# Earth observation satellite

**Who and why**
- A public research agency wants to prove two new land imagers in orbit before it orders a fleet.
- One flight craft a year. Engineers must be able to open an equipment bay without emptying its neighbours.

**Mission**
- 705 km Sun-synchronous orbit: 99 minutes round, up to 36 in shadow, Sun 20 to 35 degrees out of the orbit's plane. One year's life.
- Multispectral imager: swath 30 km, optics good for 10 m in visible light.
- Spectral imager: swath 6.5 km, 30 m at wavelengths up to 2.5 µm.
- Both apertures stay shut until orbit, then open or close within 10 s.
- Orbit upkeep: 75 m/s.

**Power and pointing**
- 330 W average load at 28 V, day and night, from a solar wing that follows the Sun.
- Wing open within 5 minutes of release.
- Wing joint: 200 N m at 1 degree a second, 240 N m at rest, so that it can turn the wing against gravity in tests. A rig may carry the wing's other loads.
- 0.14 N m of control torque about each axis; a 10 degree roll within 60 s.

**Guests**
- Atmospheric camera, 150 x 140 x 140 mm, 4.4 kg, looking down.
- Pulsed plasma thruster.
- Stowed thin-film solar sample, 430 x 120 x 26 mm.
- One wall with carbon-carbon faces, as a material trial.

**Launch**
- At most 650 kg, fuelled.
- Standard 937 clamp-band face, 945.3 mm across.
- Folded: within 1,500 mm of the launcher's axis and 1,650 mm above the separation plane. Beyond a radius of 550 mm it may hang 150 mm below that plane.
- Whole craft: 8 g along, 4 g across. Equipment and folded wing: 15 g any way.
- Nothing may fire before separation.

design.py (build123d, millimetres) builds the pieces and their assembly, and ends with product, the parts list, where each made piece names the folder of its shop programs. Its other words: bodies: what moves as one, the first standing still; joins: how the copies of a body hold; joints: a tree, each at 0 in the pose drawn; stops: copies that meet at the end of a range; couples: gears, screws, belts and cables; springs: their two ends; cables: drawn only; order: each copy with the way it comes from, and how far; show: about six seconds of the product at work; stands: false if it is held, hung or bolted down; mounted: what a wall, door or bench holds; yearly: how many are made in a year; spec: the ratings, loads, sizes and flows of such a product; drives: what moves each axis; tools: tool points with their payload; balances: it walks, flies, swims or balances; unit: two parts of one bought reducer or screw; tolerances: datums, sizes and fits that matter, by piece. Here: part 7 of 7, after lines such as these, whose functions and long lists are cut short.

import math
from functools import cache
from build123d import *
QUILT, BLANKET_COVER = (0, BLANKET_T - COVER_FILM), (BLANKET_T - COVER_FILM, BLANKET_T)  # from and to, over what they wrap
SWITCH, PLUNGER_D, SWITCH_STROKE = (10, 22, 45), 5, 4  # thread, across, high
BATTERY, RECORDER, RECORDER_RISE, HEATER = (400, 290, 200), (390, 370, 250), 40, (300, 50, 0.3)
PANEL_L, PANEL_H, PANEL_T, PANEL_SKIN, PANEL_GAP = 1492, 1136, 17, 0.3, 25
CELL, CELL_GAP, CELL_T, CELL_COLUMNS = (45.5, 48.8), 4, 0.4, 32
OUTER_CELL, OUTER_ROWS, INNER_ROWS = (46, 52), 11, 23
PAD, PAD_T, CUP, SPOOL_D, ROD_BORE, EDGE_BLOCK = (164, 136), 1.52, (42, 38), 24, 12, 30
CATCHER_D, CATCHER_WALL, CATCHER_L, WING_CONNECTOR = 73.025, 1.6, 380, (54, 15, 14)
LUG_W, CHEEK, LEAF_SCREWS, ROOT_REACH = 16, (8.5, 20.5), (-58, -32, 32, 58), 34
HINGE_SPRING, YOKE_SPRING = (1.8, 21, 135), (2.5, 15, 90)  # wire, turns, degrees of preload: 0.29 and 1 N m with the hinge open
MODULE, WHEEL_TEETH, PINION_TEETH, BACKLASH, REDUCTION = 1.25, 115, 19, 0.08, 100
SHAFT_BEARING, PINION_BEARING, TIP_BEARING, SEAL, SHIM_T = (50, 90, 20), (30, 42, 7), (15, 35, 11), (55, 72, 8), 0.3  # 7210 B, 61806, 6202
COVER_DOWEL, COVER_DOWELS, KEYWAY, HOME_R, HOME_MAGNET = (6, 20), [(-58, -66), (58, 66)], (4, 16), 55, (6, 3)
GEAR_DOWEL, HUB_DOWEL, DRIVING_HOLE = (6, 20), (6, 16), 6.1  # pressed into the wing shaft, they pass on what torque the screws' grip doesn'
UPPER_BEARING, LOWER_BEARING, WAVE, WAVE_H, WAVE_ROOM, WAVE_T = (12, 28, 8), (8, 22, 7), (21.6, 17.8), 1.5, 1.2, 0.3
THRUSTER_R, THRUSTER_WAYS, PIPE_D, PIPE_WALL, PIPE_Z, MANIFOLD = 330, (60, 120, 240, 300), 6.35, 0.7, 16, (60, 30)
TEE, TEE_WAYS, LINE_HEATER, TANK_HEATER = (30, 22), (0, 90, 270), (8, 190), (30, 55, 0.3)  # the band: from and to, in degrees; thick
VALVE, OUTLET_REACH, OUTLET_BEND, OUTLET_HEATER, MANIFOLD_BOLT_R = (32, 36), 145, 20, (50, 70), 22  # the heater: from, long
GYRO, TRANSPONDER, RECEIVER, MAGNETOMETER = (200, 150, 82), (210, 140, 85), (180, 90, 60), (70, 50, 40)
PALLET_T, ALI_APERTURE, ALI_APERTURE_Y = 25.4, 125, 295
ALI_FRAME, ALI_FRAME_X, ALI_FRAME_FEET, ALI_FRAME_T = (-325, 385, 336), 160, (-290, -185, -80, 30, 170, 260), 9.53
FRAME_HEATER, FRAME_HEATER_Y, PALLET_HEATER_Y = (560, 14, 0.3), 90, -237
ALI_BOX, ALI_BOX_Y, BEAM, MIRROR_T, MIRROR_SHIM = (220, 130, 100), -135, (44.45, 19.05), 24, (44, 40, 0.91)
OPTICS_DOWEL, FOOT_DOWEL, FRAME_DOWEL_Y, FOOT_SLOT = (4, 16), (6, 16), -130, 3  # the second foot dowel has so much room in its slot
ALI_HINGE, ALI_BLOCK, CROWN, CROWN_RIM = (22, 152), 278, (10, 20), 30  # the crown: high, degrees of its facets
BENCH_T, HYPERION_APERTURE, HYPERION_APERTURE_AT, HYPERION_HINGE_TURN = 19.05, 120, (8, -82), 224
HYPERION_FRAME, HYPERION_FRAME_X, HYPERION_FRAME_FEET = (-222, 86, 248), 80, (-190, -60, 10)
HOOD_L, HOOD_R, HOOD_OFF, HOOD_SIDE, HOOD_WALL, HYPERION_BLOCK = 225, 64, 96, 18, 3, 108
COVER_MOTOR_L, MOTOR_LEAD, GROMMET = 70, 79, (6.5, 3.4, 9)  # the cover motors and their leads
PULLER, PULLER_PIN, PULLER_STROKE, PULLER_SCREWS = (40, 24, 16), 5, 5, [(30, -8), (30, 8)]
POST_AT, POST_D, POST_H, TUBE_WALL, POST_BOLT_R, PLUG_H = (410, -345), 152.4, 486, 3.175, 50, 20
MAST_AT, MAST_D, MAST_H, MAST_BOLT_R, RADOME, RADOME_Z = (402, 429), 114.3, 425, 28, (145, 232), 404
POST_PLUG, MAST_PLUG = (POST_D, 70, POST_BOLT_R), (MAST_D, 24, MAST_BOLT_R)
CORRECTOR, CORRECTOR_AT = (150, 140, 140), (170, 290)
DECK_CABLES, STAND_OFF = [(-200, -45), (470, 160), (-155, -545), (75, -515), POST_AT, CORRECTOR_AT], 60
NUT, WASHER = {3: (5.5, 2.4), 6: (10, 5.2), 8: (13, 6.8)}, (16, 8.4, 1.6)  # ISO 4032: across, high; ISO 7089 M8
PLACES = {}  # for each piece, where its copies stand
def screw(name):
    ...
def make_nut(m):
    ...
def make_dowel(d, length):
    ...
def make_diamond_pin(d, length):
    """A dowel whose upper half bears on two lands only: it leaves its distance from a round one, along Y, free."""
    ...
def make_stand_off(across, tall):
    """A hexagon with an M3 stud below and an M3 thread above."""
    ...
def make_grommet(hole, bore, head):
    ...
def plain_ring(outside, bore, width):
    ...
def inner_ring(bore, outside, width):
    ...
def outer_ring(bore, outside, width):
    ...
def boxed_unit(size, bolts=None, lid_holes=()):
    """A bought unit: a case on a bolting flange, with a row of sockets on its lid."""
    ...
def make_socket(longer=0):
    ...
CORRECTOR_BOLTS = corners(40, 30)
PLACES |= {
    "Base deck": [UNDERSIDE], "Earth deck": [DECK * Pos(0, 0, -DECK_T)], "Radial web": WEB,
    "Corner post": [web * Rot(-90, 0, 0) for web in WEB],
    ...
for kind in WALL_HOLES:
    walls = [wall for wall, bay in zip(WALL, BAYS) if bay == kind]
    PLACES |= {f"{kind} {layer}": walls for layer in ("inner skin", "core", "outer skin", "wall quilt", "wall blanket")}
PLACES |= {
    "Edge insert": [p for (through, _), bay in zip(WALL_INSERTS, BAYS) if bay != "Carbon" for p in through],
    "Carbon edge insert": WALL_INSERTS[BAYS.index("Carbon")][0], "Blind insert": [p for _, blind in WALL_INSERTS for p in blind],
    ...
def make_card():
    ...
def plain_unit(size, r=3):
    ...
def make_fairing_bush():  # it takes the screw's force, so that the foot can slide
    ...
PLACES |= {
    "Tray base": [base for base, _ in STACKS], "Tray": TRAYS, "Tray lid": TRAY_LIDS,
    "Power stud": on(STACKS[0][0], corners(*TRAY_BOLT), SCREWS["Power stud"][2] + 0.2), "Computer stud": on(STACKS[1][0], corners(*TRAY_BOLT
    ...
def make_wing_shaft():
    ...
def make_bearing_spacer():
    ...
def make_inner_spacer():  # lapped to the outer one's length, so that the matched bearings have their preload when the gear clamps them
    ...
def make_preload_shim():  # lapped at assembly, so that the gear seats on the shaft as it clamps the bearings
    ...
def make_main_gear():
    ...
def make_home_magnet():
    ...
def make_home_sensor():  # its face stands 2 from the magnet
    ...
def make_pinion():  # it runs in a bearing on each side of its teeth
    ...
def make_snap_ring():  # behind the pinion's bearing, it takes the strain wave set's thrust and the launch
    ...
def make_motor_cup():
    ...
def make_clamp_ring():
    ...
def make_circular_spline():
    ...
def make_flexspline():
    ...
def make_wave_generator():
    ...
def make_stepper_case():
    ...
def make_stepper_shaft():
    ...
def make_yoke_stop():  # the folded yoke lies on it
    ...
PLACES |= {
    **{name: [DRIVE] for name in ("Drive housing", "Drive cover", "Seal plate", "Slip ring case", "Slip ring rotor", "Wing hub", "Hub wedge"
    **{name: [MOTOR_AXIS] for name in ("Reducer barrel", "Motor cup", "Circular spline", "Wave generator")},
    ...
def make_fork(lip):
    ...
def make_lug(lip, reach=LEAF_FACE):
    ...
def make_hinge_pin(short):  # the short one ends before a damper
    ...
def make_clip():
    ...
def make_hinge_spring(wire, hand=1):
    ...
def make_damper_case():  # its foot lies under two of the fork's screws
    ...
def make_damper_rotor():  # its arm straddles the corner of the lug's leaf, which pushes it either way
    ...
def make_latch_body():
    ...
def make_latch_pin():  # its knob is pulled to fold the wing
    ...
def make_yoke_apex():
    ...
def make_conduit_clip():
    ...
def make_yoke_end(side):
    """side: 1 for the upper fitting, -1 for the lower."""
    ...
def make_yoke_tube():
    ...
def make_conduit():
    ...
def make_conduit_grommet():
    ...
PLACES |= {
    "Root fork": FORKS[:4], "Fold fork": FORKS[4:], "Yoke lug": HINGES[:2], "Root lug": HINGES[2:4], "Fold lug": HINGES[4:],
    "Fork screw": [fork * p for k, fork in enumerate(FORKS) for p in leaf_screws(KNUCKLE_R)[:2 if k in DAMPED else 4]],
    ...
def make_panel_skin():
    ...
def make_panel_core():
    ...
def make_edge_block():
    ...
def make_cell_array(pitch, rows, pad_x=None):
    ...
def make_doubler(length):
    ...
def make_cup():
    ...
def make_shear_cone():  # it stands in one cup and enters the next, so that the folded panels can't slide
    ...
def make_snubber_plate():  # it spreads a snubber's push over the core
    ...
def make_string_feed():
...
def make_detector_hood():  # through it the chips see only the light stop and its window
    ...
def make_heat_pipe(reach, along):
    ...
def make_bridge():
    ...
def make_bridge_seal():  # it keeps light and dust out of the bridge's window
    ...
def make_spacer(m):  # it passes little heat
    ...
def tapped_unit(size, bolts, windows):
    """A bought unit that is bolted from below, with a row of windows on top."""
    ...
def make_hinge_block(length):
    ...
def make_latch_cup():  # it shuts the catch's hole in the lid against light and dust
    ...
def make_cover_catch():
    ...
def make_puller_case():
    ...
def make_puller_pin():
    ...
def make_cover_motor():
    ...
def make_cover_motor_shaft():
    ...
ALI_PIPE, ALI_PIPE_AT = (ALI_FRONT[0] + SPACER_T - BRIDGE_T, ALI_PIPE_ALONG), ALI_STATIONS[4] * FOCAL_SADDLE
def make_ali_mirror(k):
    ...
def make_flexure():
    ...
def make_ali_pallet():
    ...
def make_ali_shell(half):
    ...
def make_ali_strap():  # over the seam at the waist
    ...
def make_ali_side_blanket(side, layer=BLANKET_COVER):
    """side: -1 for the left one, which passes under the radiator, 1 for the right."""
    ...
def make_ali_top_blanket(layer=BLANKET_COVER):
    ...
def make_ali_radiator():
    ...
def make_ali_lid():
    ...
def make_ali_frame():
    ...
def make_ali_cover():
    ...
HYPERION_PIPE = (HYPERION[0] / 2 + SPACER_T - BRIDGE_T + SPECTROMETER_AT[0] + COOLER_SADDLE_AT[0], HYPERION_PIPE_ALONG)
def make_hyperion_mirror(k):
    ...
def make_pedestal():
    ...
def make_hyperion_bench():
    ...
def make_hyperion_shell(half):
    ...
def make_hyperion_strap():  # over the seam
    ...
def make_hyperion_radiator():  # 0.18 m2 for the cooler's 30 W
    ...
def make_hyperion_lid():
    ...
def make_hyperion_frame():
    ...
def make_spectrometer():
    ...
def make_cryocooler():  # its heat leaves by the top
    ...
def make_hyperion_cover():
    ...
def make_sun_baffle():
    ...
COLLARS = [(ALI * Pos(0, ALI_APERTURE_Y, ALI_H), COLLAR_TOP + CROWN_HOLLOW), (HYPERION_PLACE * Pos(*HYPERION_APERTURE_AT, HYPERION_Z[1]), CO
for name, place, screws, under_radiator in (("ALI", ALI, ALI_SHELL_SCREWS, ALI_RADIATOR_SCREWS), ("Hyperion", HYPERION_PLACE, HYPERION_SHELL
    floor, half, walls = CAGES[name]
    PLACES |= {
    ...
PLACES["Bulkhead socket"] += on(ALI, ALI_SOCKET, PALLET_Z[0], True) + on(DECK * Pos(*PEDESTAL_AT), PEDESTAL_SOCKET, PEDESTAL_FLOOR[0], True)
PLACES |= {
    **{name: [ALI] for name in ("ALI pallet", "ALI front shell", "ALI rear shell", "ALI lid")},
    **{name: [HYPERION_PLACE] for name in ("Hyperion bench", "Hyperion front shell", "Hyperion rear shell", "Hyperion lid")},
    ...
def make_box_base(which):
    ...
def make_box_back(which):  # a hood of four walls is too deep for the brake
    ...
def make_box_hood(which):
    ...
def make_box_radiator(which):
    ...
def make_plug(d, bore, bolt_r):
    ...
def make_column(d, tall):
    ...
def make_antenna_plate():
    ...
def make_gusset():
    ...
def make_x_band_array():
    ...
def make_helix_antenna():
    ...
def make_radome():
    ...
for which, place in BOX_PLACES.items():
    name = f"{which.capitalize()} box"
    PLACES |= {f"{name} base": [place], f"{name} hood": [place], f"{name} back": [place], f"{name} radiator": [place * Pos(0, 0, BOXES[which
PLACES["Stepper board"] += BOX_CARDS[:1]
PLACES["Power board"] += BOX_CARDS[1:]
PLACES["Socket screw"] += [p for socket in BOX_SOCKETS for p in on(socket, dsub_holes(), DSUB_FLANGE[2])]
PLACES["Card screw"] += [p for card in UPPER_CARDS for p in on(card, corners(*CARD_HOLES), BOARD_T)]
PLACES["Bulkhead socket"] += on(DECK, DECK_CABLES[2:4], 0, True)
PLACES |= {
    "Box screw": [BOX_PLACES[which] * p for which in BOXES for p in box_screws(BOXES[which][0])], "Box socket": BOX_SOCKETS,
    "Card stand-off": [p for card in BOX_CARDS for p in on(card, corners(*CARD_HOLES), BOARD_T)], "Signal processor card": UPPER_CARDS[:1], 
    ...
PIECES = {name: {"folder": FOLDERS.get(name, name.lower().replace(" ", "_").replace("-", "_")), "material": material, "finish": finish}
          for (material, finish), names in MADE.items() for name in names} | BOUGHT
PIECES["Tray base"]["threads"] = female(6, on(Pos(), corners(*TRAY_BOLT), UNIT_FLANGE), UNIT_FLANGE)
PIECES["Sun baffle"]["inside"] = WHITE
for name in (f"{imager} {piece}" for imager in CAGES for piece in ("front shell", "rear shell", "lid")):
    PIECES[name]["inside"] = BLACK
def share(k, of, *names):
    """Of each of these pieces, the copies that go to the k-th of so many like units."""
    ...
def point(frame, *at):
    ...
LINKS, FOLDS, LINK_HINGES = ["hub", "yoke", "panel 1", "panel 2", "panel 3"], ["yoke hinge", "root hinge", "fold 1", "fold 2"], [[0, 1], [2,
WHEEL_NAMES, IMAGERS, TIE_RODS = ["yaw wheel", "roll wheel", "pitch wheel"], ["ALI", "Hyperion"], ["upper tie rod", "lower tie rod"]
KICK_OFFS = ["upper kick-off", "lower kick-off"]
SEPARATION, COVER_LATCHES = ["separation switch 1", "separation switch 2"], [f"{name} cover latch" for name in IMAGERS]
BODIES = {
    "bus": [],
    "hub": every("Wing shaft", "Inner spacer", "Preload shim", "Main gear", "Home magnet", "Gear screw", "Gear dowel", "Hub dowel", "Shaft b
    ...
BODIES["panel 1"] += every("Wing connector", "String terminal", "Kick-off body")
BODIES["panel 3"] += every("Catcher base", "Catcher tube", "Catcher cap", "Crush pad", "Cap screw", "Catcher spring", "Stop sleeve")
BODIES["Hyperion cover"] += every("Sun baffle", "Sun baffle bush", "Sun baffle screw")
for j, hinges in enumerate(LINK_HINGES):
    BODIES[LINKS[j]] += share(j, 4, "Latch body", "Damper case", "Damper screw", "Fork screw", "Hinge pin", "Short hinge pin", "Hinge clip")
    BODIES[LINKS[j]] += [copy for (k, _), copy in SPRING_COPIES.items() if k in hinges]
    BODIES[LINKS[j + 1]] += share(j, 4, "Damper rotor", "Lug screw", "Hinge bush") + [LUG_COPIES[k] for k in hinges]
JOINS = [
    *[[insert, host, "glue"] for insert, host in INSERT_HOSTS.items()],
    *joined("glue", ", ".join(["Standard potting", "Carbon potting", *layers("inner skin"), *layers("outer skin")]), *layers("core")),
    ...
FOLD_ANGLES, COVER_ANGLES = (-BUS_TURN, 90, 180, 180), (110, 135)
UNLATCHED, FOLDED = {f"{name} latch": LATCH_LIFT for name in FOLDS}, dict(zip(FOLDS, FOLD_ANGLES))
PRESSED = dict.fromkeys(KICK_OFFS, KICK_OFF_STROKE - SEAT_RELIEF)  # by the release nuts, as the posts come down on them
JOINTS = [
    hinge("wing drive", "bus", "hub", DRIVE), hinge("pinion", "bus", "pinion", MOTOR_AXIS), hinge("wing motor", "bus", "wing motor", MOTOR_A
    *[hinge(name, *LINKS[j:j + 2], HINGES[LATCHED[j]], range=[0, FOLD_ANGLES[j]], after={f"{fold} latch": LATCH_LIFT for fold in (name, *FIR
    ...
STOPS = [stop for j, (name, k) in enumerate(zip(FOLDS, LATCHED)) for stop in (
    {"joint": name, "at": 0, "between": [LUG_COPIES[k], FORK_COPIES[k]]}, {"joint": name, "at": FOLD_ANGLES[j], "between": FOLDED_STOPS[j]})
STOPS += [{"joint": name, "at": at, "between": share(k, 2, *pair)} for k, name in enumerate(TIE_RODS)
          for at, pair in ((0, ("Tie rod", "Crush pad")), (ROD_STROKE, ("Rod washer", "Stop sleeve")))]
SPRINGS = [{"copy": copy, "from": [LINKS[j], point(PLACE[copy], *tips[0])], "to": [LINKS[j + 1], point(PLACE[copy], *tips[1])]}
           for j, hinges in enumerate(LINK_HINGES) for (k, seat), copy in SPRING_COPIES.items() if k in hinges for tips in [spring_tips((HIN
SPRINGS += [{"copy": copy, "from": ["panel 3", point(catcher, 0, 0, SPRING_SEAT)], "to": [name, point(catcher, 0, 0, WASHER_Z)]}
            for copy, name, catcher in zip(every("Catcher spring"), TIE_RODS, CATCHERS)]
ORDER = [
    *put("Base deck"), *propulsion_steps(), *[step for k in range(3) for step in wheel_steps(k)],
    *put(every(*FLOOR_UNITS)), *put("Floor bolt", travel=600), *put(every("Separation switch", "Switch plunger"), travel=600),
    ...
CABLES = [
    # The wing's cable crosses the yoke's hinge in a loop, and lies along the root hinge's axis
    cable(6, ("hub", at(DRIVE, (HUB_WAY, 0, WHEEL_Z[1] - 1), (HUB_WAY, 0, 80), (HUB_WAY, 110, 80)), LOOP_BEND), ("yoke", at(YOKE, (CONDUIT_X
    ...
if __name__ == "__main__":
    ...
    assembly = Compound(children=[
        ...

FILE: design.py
        *[place * make_motor_cup() for place in PLACES["Motor cup"]],  # Motor cup
        *[place * make_circular_spline() for place in PLACES["Circular spline"]],  # Circular spline
        *[place * make_wave_generator() for place in PLACES["Wave generator"]],  # Wave generator
        *[place * inner_ring(*SHAFT_BEARING) for place in PLACES["Shaft bearing inner ring"]],  # Shaft bearing inner ring
        *[place * outer_ring(*SHAFT_BEARING) for place in PLACES["Shaft bearing outer ring"]],  # Shaft bearing outer ring
        *[place * make_dowel(*GEAR_DOWEL) for place in PLACES["Gear dowel"]],  # Gear dowel
        *[place * make_dowel(*HUB_DOWEL) for place in PLACES["Hub dowel"]],  # Hub dowel
        *[place * inner_ring(*TIP_BEARING) for place in PLACES["Pinion tip bearing inner ring"]],  # Pinion tip bearing inner ring
        *[place * outer_ring(*TIP_BEARING) for place in PLACES["Pinion tip bearing outer ring"]],  # Pinion tip bearing outer ring
        *[place * inner_ring(*PINION_BEARING) for place in PLACES["Pinion bearing inner ring"]],  # Pinion bearing inner ring
        *[place * outer_ring(*PINION_BEARING) for place in PLACES["Pinion bearing outer ring"]],  # Pinion bearing outer ring
        *[place * make_bearing_spacer() for place in PLACES["Bearing spacer"]],  # Bearing spacer
        *[place * make_inner_spacer() for place in PLACES["Inner spacer"]],  # Inner spacer
        *[place * make_preload_shim() for place in PLACES["Preload shim"]],  # Preload shim
        *[place * make_wing_shaft() for place in PLACES["Wing shaft"]],  # Wing shaft
        *[place * make_main_gear() for place in PLACES["Main gear"]],  # Main gear
        *[place * screw("Gear screw") for place in PLACES["Gear screw"]],  # Gear screw
        *[place * plain_ring(SEAL[1], SEAL[0], SEAL[2]) for place in PLACES["Shaft seal"]],  # Shaft seal
        *[place * screw("Drive bolt") for place in PLACES["Drive bolt"]],  # Drive bolt
        *[place * screw("Cover screw") for place in PLACES["Cover screw"]],  # Cover screw
        *[place * make_dowel(*COVER_DOWEL) for place in PLACES["Cover dowel"]],  # Cover dowel
        *[place * make_home_magnet() for place in PLACES["Home magnet"]],  # Home magnet
        *[place * make_home_sensor() for place in PLACES["Home sensor"]],  # Home sensor
        *[place * screw("Slip ring screw") for place in PLACES["Slip ring screw"]],  # Slip ring screw
        *[place * make_pinion() for place in PLACES["Pinion"]],  # Pinion
        *[place * make_snap_ring() for place in PLACES["Pinion snap ring"]],  # Pinion snap ring
        *[place * make_flexspline() for place in PLACES["Flexspline"]],  # Flexspline
        *[place * make_clamp_ring() for place in PLACES["Clamp ring"]],  # Clamp ring
        *[place * screw("Flexspline screw") for place in PLACES["Flexspline screw"]],  # Flexspline screw
        *[place * screw("Spline screw") for place in PLACES["Spline screw"]],  # Spline screw
        *[place * make_stepper_case() for place in PLACES["Stepper case"]],  # Stepper case
        *[place * make_stepper_shaft() for place in PLACES["Stepper shaft"]],  # Stepper shaft
        *[place * screw("Stepper screw") for place in PLACES["Stepper screw"]],  # Stepper screw
        *[place * screw("Barrel screw") for place in PLACES["Barrel screw"]],  # Barrel screw
        *[place * screw("Generator set screw") for place in PLACES["Generator set screw"]],  # Generator set screw
        *[place * make_yoke_stop() for place in PLACES["Yoke stop"]],  # Yoke stop
        *[place * screw("Hub screw") for place in PLACES["Hub screw"]],  # Hub screw
        *[place * screw("Wedge screw") for place in PLACES["Wedge screw"]],  # Wedge screw
        *[place * make_fork(False) for place in PLACES["Root fork"]],  # Root fork
        *[place * make_fork(True) for place in PLACES["Fold fork"]],  # Fold fork
        *[place * make_lug(False) for place in PLACES["Yoke lug"]],  # Yoke lug
        *[place * make_lug(False, ROOT_REACH) for place in PLACES["Root lug"]],  # Root lug
        *[place * make_lug(True) for place in PLACES["Fold lug"]],  # Fold lug
        *[place * screw("Fork screw") for place in PLACES["Fork screw"]],  # Fork screw
        *[place * screw("Lug screw") for place in PLACES["Lug screw"]],  # Lug screw
        *[place * make_hinge_pin(False) for place in PLACES["Hinge pin"]],  # Hinge pin
        *[place * make_hinge_pin(True) for place in PLACES["Short hinge pin"]],  # Short hinge pin
        *[place * plain_ring(10, 8, 12) for place in PLACES["Hinge bush"]],  # Hinge bush
        *[place * make_hinge_spring(YOKE_SPRING[0]) for place in PLACES["Yoke spring"]],  # Yoke spring
        *[place * make_hinge_spring(HINGE_SPRING[0]) for place in PLACES["Hinge spring"]],  # Hinge spring
        *[place * make_hinge_spring(HINGE_SPRING[0], -1) for place in PLACES["Mirrored hinge spring"]],  # Mirrored hinge spring
        *[place * make_damper_case() for place in PLACES["Damper case"]],  # Damper case
        *[place * make_damper_rotor() for place in PLACES["Damper rotor"]],  # Damper rotor
        *[place * screw("Damper screw") for place in PLACES["Damper screw"]],  # Damper screw
        *[place * make_clip() for place in PLACES["Hinge clip"]],  # Hinge clip
        *[place * make_latch_body() for place in PLACES["Latch body"]],  # Latch body
        *[place * make_latch_pin() for place in PLACES["Latch pin"]],  # Latch pin
        *[place * make_yoke_apex() for place in PLACES["Yoke apex"]],  # Yoke apex
        *[place * make_yoke_end(1) for place in PLACES["Upper yoke end"]],  # Upper yoke end
        *[place * make_yoke_end(-1) for place in PLACES["Lower yoke end"]],  # Lower yoke end
        *[place * make_yoke_tube() for place in PLACES["Yoke tube"]],  # Yoke tube
        *[place * make_conduit() for place in PLACES["Conduit"]],  # Conduit
        *[place * make_conduit_grommet() for place in PLACES["Conduit grommet"]],  # Conduit grommet
        *[place * make_conduit_clip() for place in PLACES["Conduit clip"]],  # Conduit clip
        *[place * screw("Conduit clip screw") for place in PLACES["Conduit clip screw"]],  # Conduit clip screw
        *[place * make_panel_skin() for place in PLACES["Back skin"]],  # Back skin
        *[place * make_panel_core() for place in PLACES["Panel core"]],  # Panel core
        *[place * make_panel_skin() for place in PLACES["Front skin"]],  # Front skin
        *[place * make_edge_block() for place in PLACES["Edge block"]],  # Edge block
        *[place * make_cell_array(CELL, INNER_ROWS, -CELL_SHIFT[0]) for place in PLACES["Inner cell array"]],  # Inner cell array
        *[place * make_cell_array(OUTER_CELL, OUTER_ROWS) for place in PLACES["Outer cell array"]],  # Outer cell array
        *[place * make_doubler(PAD[0]) for place in PLACES["Hold-down pad"]],  # Hold-down pad
        *[place * make_hold_down_post() for place in PLACES["Hold-down post"]],  # Hold-down post
        *[place * make_kick_off_body() for place in PLACES["Kick-off body"]],  # Kick-off body
        *[place * make_kick_off_pin() for place in PLACES["Kick-off pin"]],  # Kick-off pin
        *[place * make_cup() for place in PLACES["Hold-down cup"]],  # Hold-down cup
        *[place * make_shear_cone() for place in PLACES["Shear cone"]],  # Shear cone
        *[place * make_snubber_plate() for place in PLACES["Snubber plate"]],  # Snubber plate
        *[place * make_string_feed() for place in PLACES["String feed"]],  # String feed
        *[place * make_doubler(PANEL_L) for place in PLACES["Panel strip"]],  # Panel strip
        *[place * make_catcher_base() for place in PLACES["Catcher base"]],  # Catcher base
        *[place * make_catcher_tube() for place in PLACES["Catcher tube"]],  # Catcher tube
        *[place * make_catcher_cap() for place in PLACES["Catcher cap"]],  # Catcher cap
        *[place * make_crush_pad() for place in PLACES["Crush pad"]],  # Crush pad
        *[place * make_catcher_spring() for place in PLACES["Catcher spring"]],  # Catcher spring
        *[place * make_tie_rod() for place in PLACES["Tie rod"]],  # Tie rod
        *[place * make_stop_sleeve() for place in PLACES["Stop sleeve"]],  # Stop sleeve
        *[place * make_nut(8) for place in PLACES["Rod nut"]],  # Rod nut
        *[place * plain_ring(*WASHER) for place in PLACES["Rod washer"]],  # Rod washer
        *[place * screw("Cap screw") for place in PLACES["Cap screw"]],  # Cap screw
        *[place * make_string_terminal() for place in PLACES["String terminal"]],  # String terminal
        *[place * plain_unit(WING_CONNECTOR) for place in PLACES["Wing connector"]],  # Wing connector
        *[place * make_wheel_base() for place in PLACES["Wheel base"]],  # Wheel base
        *[place * make_wheel_shaft() for place in PLACES["Wheel shaft"]],  # Wheel shaft
        *[place * make_flywheel() for place in PLACES["Flywheel"]],  # Flywheel
        *[place * make_wheel_can() for place in PLACES["Wheel can"]],  # Wheel can
        *[place * inner_ring(*UPPER_BEARING) for place in PLACES["Upper wheel bearing inner ring"]],  # Upper wheel bearing inner ring
        *[place * outer_ring(*UPPER_BEARING) for place in PLACES["Upper wheel bearing outer ring"]],  # Upper wheel bearing outer ring
        *[place * inner_ring(*LOWER_BEARING) for place in PLACES["Lower wheel bearing inner ring"]],  # Lower wheel bearing inner ring
        *[place * outer_ring(*LOWER_BEARING) for place in PLACES["Lower wheel bearing outer ring"]],  # Lower wheel bearing outer ring
        *[place * make_wave_spring() for place in PLACES["Wave spring"]],  # Wave spring
        *[place * make_retainer() for place in PLACES["Retainer"]],  # Retainer
        *[place * make_circlip() for place in PLACES["Wheel circlip"]],  # Wheel circlip
        *[place * screw("Retainer screw") for place in PLACES["Retainer screw"]],  # Retainer screw
        *[place * make_wheel_stator() for place in PLACES["Wheel stator"]],  # Wheel stator
        *[place * plain_ring(33.8, 26, 8) for place in PLACES["Wheel rotor"]],  # Wheel rotor
        *[place * screw("Flywheel screw") for place in PLACES["Flywheel screw"]],  # Flywheel screw
        *[place * make_wheel_board() for place in PLACES["Wheel board"]],  # Wheel board
        *[place * screw("Wheel board screw") for place in PLACES["Wheel board screw"]],  # Wheel board screw
        *[place * make_o_ring() for place in PLACES["Wheel O-ring"]],  # Wheel O-ring
        *[place * screw("Can screw") for place in PLACES["Can screw"]],  # Can screw
        *[place * make_feed_through() for place in PLACES["Feed-through"]],  # Feed-through
        *[place * screw("Wheel bolt") for place in PLACES["Wheel bolt"]],  # Wheel bolt
        *[place * make_wheel_bracket() for place in PLACES["Wheel bracket"]],  # Wheel bracket
        *[place * make_bracket_gusset() for place in PLACES["Bracket gusset"]],  # Bracket gusset
        *[place * screw("Bracket bolt") for place in PLACES["Bracket bolt"]],  # Bracket bolt
        *[place * make_torquer() for place in PLACES["Torque rod"]],  # Torque rod
        *[place * screw("Torque rod bolt") for place in PLACES["Torque rod bolt"]],  # Torque rod bolt
        *[place * boxed_unit(GYRO) for place in PLACES["Gyro package"]],  # Gyro package
        *[place * boxed_unit(TRANSPONDER) for place in PLACES["Transponder"]],  # Transponder
        *[place * boxed_unit(RECEIVER) for place in PLACES["Navigation receiver"]],  # Navigation receiver
        *[place * boxed_unit(MAGNETOMETER) for place in PLACES["Magnetometer"]],  # Magnetometer
        *[place * screw("Magnetometer bolt") for place in PLACES["Magnetometer bolt"]],  # Magnetometer bolt
        *[place * screw("Floor bolt") for place in PLACES["Floor bolt"]],  # Floor bolt
        *[place * make_tank_ring() for place in PLACES["Tank ring"]],  # Tank ring
        *[place * make_tank_half() for place in PLACES["Tank half"]],  # Tank half
        *[place * make_tank_port() for place in PLACES["Tank port"]],  # Tank port
        *[place * make_tank_vane() for place in PLACES["Tank vane"]],  # Tank vane
        *[place * make_fill_pipe() for place in PLACES["Fill pipe"]],  # Fill pipe
        *[place * make_drain_pipe() for place in PLACES["Drain pipe"]],  # Drain pipe
        *[place * make_grommet(*PIPE_GROMMET) for place in PLACES["Pipe grommet"]],  # Pipe grommet
        *[place * make_tank_tee() for place in PLACES["Tank tee"]],  # Tank tee
        *[place * make_pressure_sensor() for place in PLACES["Pressure sensor"]],  # Pressure sensor
        *[place * make_tank_heater() for place in PLACES["Tank heater"]],  # Tank heater
        *[place * plain_ring(LINE_HEATER[0], PIPE_D + 0.05, LINE_HEATER[1]) for place in PLACES["Line heater"]],  # Line heater
        *[place * screw("Fill valve bolt") for place in PLACES["Fill valve bolt"]],  # Fill valve bolt
        *[place * make_fill_valve() for place in PLACES["Fill valve"]],  # Fill valve
        *[place * make_valve() for place in PLACES["Latch valve"]],  # Latch valve
        *[place * make_manifold() for place in PLACES["Manifold"]],  # Manifold
        *[place * screw("Manifold bolt") for place in PLACES["Manifold bolt"]],  # Manifold bolt
        *[place * make_outlet_pipe() for place in PLACES["Outlet pipe"]],  # Outlet pipe
        *[place * plain_ring(LINE_HEATER[0], PIPE_D + 0.05, OUTLET_HEATER[1]) for place in PLACES["Outlet heater"]],  # Outlet heater
        *[place * make_fuel_pipe() for place in PLACES["Fuel pipe"]],  # Fuel pipe
        *[place * make_thruster() for place in PLACES["Thruster"]],  # Thruster
        *[place * screw("Thruster bolt") for place in PLACES["Thruster bolt"]],  # Thruster bolt
        *[place * make_tank_strut() for place in PLACES["Tank strut"]],  # Tank strut
        *[place * screw("Strut bolt") for place in PLACES["Strut bolt"]],  # Strut bolt
        *[place * screw("Tank bolt") for place in PLACES["Tank bolt"]],  # Tank bolt
        *[place * make_ali_pallet() for place in PLACES["ALI pallet"]],  # ALI pallet
        *[place * make_ali_shell(0) for place in PLACES["ALI front shell"]],  # ALI front shell
        *[place * make_ali_shell(1) for place in PLACES["ALI rear shell"]],  # ALI rear shell
        *[place * make_ali_lid() for place in PLACES["ALI lid"]],  # ALI lid
        *[place * make_hyperion_bench() for place in PLACES["Hyperion bench"]],  # Hyperion bench
        *[place * make_hyperion_shell(0) for place in PLACES["Hyperion front shell"]],  # Hyperion front shell
        *[place * make_hyperion_shell(1) for place in PLACES["Hyperion rear shell"]],  # Hyperion rear shell
        *[place * make_hyperion_lid() for place in PLACES["Hyperion lid"]],  # Hyperion lid
        *[place * make_ali_mirror(0) for place in PLACES["ALI primary"]],  # ALI primary
        *[place * make_ali_mirror(1) for place in PLACES["ALI secondary"]],  # ALI secondary
        *[place * make_ali_mirror(2) for place in PLACES["ALI tertiary"]],  # ALI tertiary
        *[place * make_fold_mirror() for place in PLACES["ALI fold mirror"]],  # ALI fold mirror
        *[place * make_focal_plane() for place in PLACES["Focal plane"]],  # Focal plane
        *[place * make_detector_hood() for place in PLACES["Detector hood"]],  # Detector hood
        *[place * screw("Detector hood screw") for place in PLACES["Detector hood screw"]],  # Detector hood screw
        *[place * make_hyperion_mirror(0) for place in PLACES["Hyperion primary"]],  # Hyperion primary
        *[place * make_hyperion_mirror(1) for place in PLACES["Hyperion secondary"]],  # Hyperion secondary
        *[place * make_hyperion_mirror(2) for place in PLACES["Hyperion tertiary"]],  # Hyperion tertiary
        *[place * make_flexure() for place in PLACES["Flexure"]],  # Flexure
        *[place * screw("Flexure bolt") for place in PLACES["Flexure bolt"]],  # Flexure bolt
        *[place * make_ali_frame() for place in PLACES["ALI frame"]],  # ALI frame
        *[place * screw("ALI frame bolt") for place in PLACES["ALI frame bolt"]],  # ALI frame bolt
        *[place * make_hyperion_frame() for place in PLACES["Hyperion frame"]],  # Hyperion frame
        *[place * screw("Hyperion frame bolt") for place in PLACES["Hyperion frame bolt"]],  # Hyperion frame bolt
        *[place * make_beam(ALI_FRAME_X) for place in PLACES["ALI beam"]],  # ALI beam
        *[place * make_beam(HYPERION_FRAME_X) for place in PLACES["Hyperion beam"]],  # Hyperion beam
        *[place * screw("ALI beam screw") for place in PLACES["ALI beam screw"]],  # ALI beam screw
        *[place * screw("Hyperion beam screw") for place in PLACES["Hyperion beam screw"]],  # Hyperion beam screw
        *[place * make_cross_wall("ALI end wall") for place in PLACES["ALI end wall"]],  # ALI end wall
        *[place * make_cross_wall("ALI light stop") for place in PLACES["ALI light stop"]],  # ALI light stop
        *[place * make_cross_wall("ALI baffle wall") for place in PLACES["ALI baffle wall"]],  # ALI baffle wall
        *[place * make_cross_wall("Hyperion baffle wall") for place in PLACES["Hyperion baffle wall"]],  # Hyperion baffle wall
        *[place * screw("ALI wall screw") for place in PLACES["ALI wall screw"]],  # ALI wall screw
        *[place * screw("Hyperion wall screw") for place in PLACES["Hyperion wall screw"]],  # Hyperion wall screw
        *[place * plain_unit(FRAME_HEATER) for place in PLACES["Frame heater"]],  # Frame heater
        *[place * plain_unit(HEATER) for place in PLACES["Pallet heater"]],  # Pallet heater
        *[place * screw("Mirror screw") for place in PLACES["Mirror screw"]],  # Mirror screw
        *[place * make_mirror_shim() for place in PLACES["Mirror shim"]],  # Mirror shim
        *[place * make_dowel(*OPTICS_DOWEL) for place in PLACES["Beam dowel"]],  # Beam dowel
        *[place * make_diamond_pin(*OPTICS_DOWEL) for place in PLACES["Beam diamond pin"]],  # Beam diamond pin
        *[place * make_dowel(*FOOT_DOWEL) for place in PLACES["ALI dowel"]],  # ALI dowel
        *[place * make_dowel(*FOOT_DOWEL) for place in PLACES["Hyperion dowel"]],  # Hyperion dowel
        *[place * make_dowel(*OPTICS_DOWEL) for place in PLACES["Spectrometer dowel"]],  # Spectrometer dowel
        *[place * boxed_unit(ALI_BOX) for place in PLACES["ALI electronics"]],  # ALI electronics
        *[place * screw("ALI box bolt") for place in PLACES["ALI box bolt"]],  # ALI box bolt
        *[place * screw("ALI shell screw") for place in PLACES["ALI shell screw"]],  # ALI shell screw
        *[place * screw("Hyperion shell screw") for place in PLACES["Hyperion shell screw"]],  # Hyperion shell screw
        *[place * make_ali_strap() for place in PLACES["ALI seam strap"]],  # ALI seam strap
        *[place * make_ali_side_blanket(-1, QUILT) for place in PLACES["ALI left quilt"]],  # ALI left quilt
        *[place * make_ali_side_blanket(-1) for place in PLACES["ALI left blanket"]],  # ALI left blanket
        *[place * make_ali_side_blanket(1, QUILT) for place in PLACES["ALI right quilt"]],  # ALI right quilt
        *[place * make_ali_side_blanket(1) for place in PLACES["ALI right blanket"]],  # ALI right blanket
        *[place * make_ali_top_blanket(QUILT) for place in PLACES["ALI top quilt"]],  # ALI top quilt
        *[place * make_ali_top_blanket() for place in PLACES["ALI top blanket"]],  # ALI top blanket
        *[place * make_hyperion_strap() for place in PLACES["Hyperion seam strap"]],  # Hyperion seam strap
        *[place * make_collar(ALI_APERTURE, COLLARS[0][1]) for place in PLACES["ALI collar"]],  # ALI collar
        *[place * make_collar(HYPERION_APERTURE, COLLARS[1][1]) for place in PLACES["Hyperion collar"]],  # Hyperion collar
        *[place * make_pedestal() for place in PLACES["Pedestal"]],  # Pedestal
        *[place * screw("Bench bolt") for place in PLACES["Bench bolt"]],  # Bench bolt
        *[place * make_spectrometer() for place in PLACES["Spectrometer"]],  # Spectrometer
        *[place * screw("Spectrometer bolt") for place in PLACES["Spectrometer bolt"]],  # Spectrometer bolt
        *[place * make_cryocooler() for place in PLACES["Cryocooler"]],  # Cryocooler
        *[place * screw("Cooler bolt") for place in PLACES["Cooler bolt"]],  # Cooler bolt
        *[place * make_spacer(5) for place in PLACES["Cooler spacer"]],  # Cooler spacer
        *[place * make_heat_pipe(*ALI_PIPE) for place in PLACES["ALI heat pipe"]],  # ALI heat pipe
        *[place * make_heat_pipe(*HYPERION_PIPE) for place in PLACES["Hyperion heat pipe"]],  # Hyperion heat pipe
        *[place * screw("Saddle screw") for place in PLACES["Saddle screw"]],  # Saddle screw
        *[place * make_bridge() for place in PLACES["Bridge"]],  # Bridge
        *[place * make_bridge_seal() for place in PLACES["Bridge seal"]],  # Bridge seal
        *[place * screw("Bridge screw") for place in PLACES["Bridge screw"]],  # Bridge screw
        *[place * make_ali_radiator() for place in PLACES["ALI radiator"]],  # ALI radiator
        *[place * make_hyperion_radiator() for place in PLACES["Hyperion radiator"]],  # Hyperion radiator
        *[place * make_spacer(3) for place in PLACES["ALI radiator spacer"]],  # ALI radiator spacer
        *[place * make_spacer(3) for place in PLACES["Hyperion radiator spacer"]],  # Hyperion radiator spacer
        *[place * screw("ALI radiator screw") for place in PLACES["ALI radiator screw"]],  # ALI radiator screw
        *[place * screw("Hyperion radiator screw") for place in PLACES["Hyperion radiator screw"]],  # Hyperion radiator screw
        *[place * make_hinge_block(ALI_BLOCK) for place in PLACES["ALI hinge block"]],  # ALI hinge block
        *[place * make_ali_cover() for place in PLACES["ALI cover"]],  # ALI cover
        *[place * make_hinge_block(HYPERION_BLOCK) for place in PLACES["Hyperion hinge block"]],  # Hyperion hinge block
        *[place * make_hyperion_cover() for place in PLACES["Hyperion cover"]],  # Hyperion cover
        *[place * make_sun_baffle() for place in PLACES["Sun baffle"]],  # Sun baffle
        *[place * make_fairing_bush() for place in PLACES["Sun baffle bush"]],  # Sun baffle bush
        *[place * screw("Sun baffle screw") for place in PLACES["Sun baffle screw"]],  # Sun baffle screw
        *[place * screw("Block screw") for place in PLACES["Block screw"]],  # Block screw
        *[place * make_cover_motor() for place in PLACES["Cover motor case"]],  # Cover motor case
        *[place * make_cover_motor_shaft() for place in PLACES["Cover motor shaft"]],  # Cover motor shaft
        *[place * screw("Motor set screw") for place in PLACES["Motor set screw"]],  # Motor set screw
        *[place * screw("Cover set screw") for place in PLACES["Cover set screw"]],  # Cover set screw
        *[place * make_grommet(*GROMMET) for place in PLACES["Grommet"]],  # Grommet
        *[place * make_dowel(6, 40) for place in PLACES["Cover pin"]],  # Cover pin
        *[place * make_cover_seal(ALI_APERTURE) for place in PLACES["ALI seal"]],  # ALI seal
        *[place * make_cover_seal(HYPERION_APERTURE) for place in PLACES["Hyperion seal"]],  # Hyperion seal
        *[place * make_cover_catch() for place in PLACES["Cover catch"]],  # Cover catch
        *[place * screw("Catch screw") for place in PLACES["Catch screw"]],  # Catch screw
        *[place * make_latch_cup() for place in PLACES["Latch cup"]],  # Latch cup
        *[place * make_puller_case() for place in PLACES["Cover latch case"]],  # Cover latch case
        *[place * make_puller_pin() for place in PLACES["Cover latch pin"]],  # Cover latch pin
        *[place * screw("Cover latch screw") for place in PLACES["Cover latch screw"]],  # Cover latch screw
        *[place * make_box_base("left") for place in PLACES["Left box base"]],  # Left box base
        *[place * make_box_hood("left") for place in PLACES["Left box hood"]],  # Left box hood
        *[place * make_box_back("left") for place in PLACES["Left box back"]],  # Left box back
        *[place * make_box_radiator("left") for place in PLACES["Left box radiator"]],  # Left box radiator
        *[place * make_box_base("right") for place in PLACES["Right box base"]],  # Right box base
        *[place * make_box_hood("right") for place in PLACES["Right box hood"]],  # Right box hood
        *[place * make_box_back("right") for place in PLACES["Right box back"]],  # Right box back
        *[place * make_box_radiator("right") for place in PLACES["Right box radiator"]],  # Right box radiator
        *[place * screw("Box screw") for place in PLACES["Box screw"]],  # Box screw
        *[place * make_stand_off(NUT[3][0], STAND_OFF) for place in PLACES["Card stand-off"]],  # Card stand-off
        *[place * make_card() for place in PLACES["Signal processor card"]],  # Signal processor card
        *[place * make_card() for place in PLACES["Cooler drive card"]],  # Cooler drive card
        *[place * make_socket() for place in PLACES["Box socket"]],  # Box socket
        *[place * make_nut(3) for place in PLACES["Socket nut"]],  # Socket nut
        *[place * screw("ALI bolt") for place in PLACES["ALI bolt"]],  # ALI bolt
        *[place * screw("Hyperion bolt") for place in PLACES["Hyperion bolt"]],  # Hyperion bolt
        *[place * make_column(POST_D, POST_H) for place in PLACES["Antenna post"]],  # Antenna post
        *[place * make_plug(*POST_PLUG) for place in PLACES["Post plug"]],  # Post plug
        *[place * make_antenna_plate() for place in PLACES["Antenna plate"]],  # Antenna plate
        *[place * make_x_band_array() for place in PLACES["X-band array"]],  # X-band array
        *[place * make_gusset() for place in PLACES["Gusset"]],  # Gusset
        *[place * screw("Array screw") for place in PLACES["Array screw"]],  # Array screw
        *[place * make_column(MAST_D, MAST_H) for place in PLACES["Mast"]],  # Mast
        *[place * make_plug(*MAST_PLUG) for place in PLACES["Mast plug"]],  # Mast plug

        *[place * make_helix_antenna() for place in PLACES["Helix antenna"]],  # Helix antenna
        *[place * screw("Helix screw") for place in PLACES["Helix screw"]],  # Helix screw
        *[place * make_radome() for place in PLACES["Radome"]],  # Radome
        *[place * tapped_unit(CORRECTOR, tuple(CORRECTOR_BOLTS), 3) for place in PLACES["Corrector optics"]],  # Corrector optics
        *[place * screw("Instrument bolt") for place in PLACES["Instrument bolt"]],  # Instrument bolt
    ])

product = {
    "name": "Satellite",
    "yearly": 1,
    "pieces": PIECES,
    "bodies": BODIES,
    "joins": JOINS,
    "joints": JOINTS,
    "stops": STOPS,
    "couples": [{"follows": "pinion", "drive": "wing drive", "ratio": -WHEEL_TEETH / PINION_TEETH, "between": ["Pinion-1", "Main gear-1"]},
                {"follows": "wing motor", "drive": "pinion", "ratio": -REDUCTION, "between": ["Wave generator-1", "Flexspline-1"], "unit": True}],
    "springs": SPRINGS,
    # The wing is weightless at work. On the ground it hangs from a relief rig whenever it is open: its drive holds the 195 N m of its weight, but yoke and hinges don't.
    # The stepper gives 0.5 N m at 100 rpm and 0.6 at rest, through 605 to 1 at 68 %.
    # The wheels are wound to give their rated torque up to their top speed on 28 V.
    "drives": [{"joint": "wing drive", "by": ["Stepper case-1", "Stepper shaft-1"], "rated": 200, "peak": 240, "speed": 1},
               *[{"joint": name, "by": share(k, 3, "Wheel stator", "Wheel rotor"), "rated": 0.14, "peak": 0.25, "speed": 25800} for k, name in enumerate(WHEEL_NAMES)],
               *[{"joint": f"{name} cover", "by": share(k, 2, "Cover motor case", "Cover motor shaft"), "rated": 2, "peak": 3, "speed": 20} for k, name in enumerate(IMAGERS)],
               *[{"joint": name, "by": share(k, 2, "Cover latch case", "Cover latch pin"), "rated": 100, "peak": 100, "speed": 50} for k, name in enumerate(COVER_LATCHES)]],
    "tools": [{"on": "Panel core-3", "at": point(PANELS[2], PANEL_L / 2, 0, 0), "payload_kg": 0}],  # the wing's tip, which carries nothing
    "tolerances": {"together": [["Launcher ring", "Base deck"], ["Drive cover", "Drive housing"]]},  # their dowel holes are reamed through both, bolted up
    "cables": CABLES,
    "order": ORDER,
    "show": [{"move": UNLATCHED, "seconds": 0.1},
             {"move": FOLDED | PRESSED, "seconds": 1},
             {"move": dict.fromkeys(TIE_RODS, ROD_STROKE) | dict.fromkeys(SEPARATION, SWITCH_STROKE), "seconds": 0.2},
             {"move": dict.fromkeys(SEPARATION + TIE_RODS, 0), "seconds": 0.1},
             {"move": dict.fromkeys(FOLDS + KICK_OFFS, 0), "seconds": 1.6},
             {"move": {f"{name} latch": 0 for name in FOLDS} | dict.fromkeys(COVER_LATCHES, PULLER_STROKE), "seconds": 0.1},
             {"move": {f"{name} cover": angle for name, angle in zip(IMAGERS, COVER_ANGLES)} | {name: 360 for name in WHEEL_NAMES}, "seconds": 1},
             {"move": {"wing drive": 360} | {name: 1440 for name in WHEEL_NAMES}, "seconds": 2.5}],
    "stands": False,
    "mounted": ["Launcher ring-1"],  # on the launcher or the test stand; in orbit nothing holds it
    "balances": True,  # it flies
    "spec": {"grams": 548000, "volts": 28, "loads": [{"in": "Tank half-1", "bar": 22}]},  # 570 kg at launch, less 22 kg of hydrazine
}
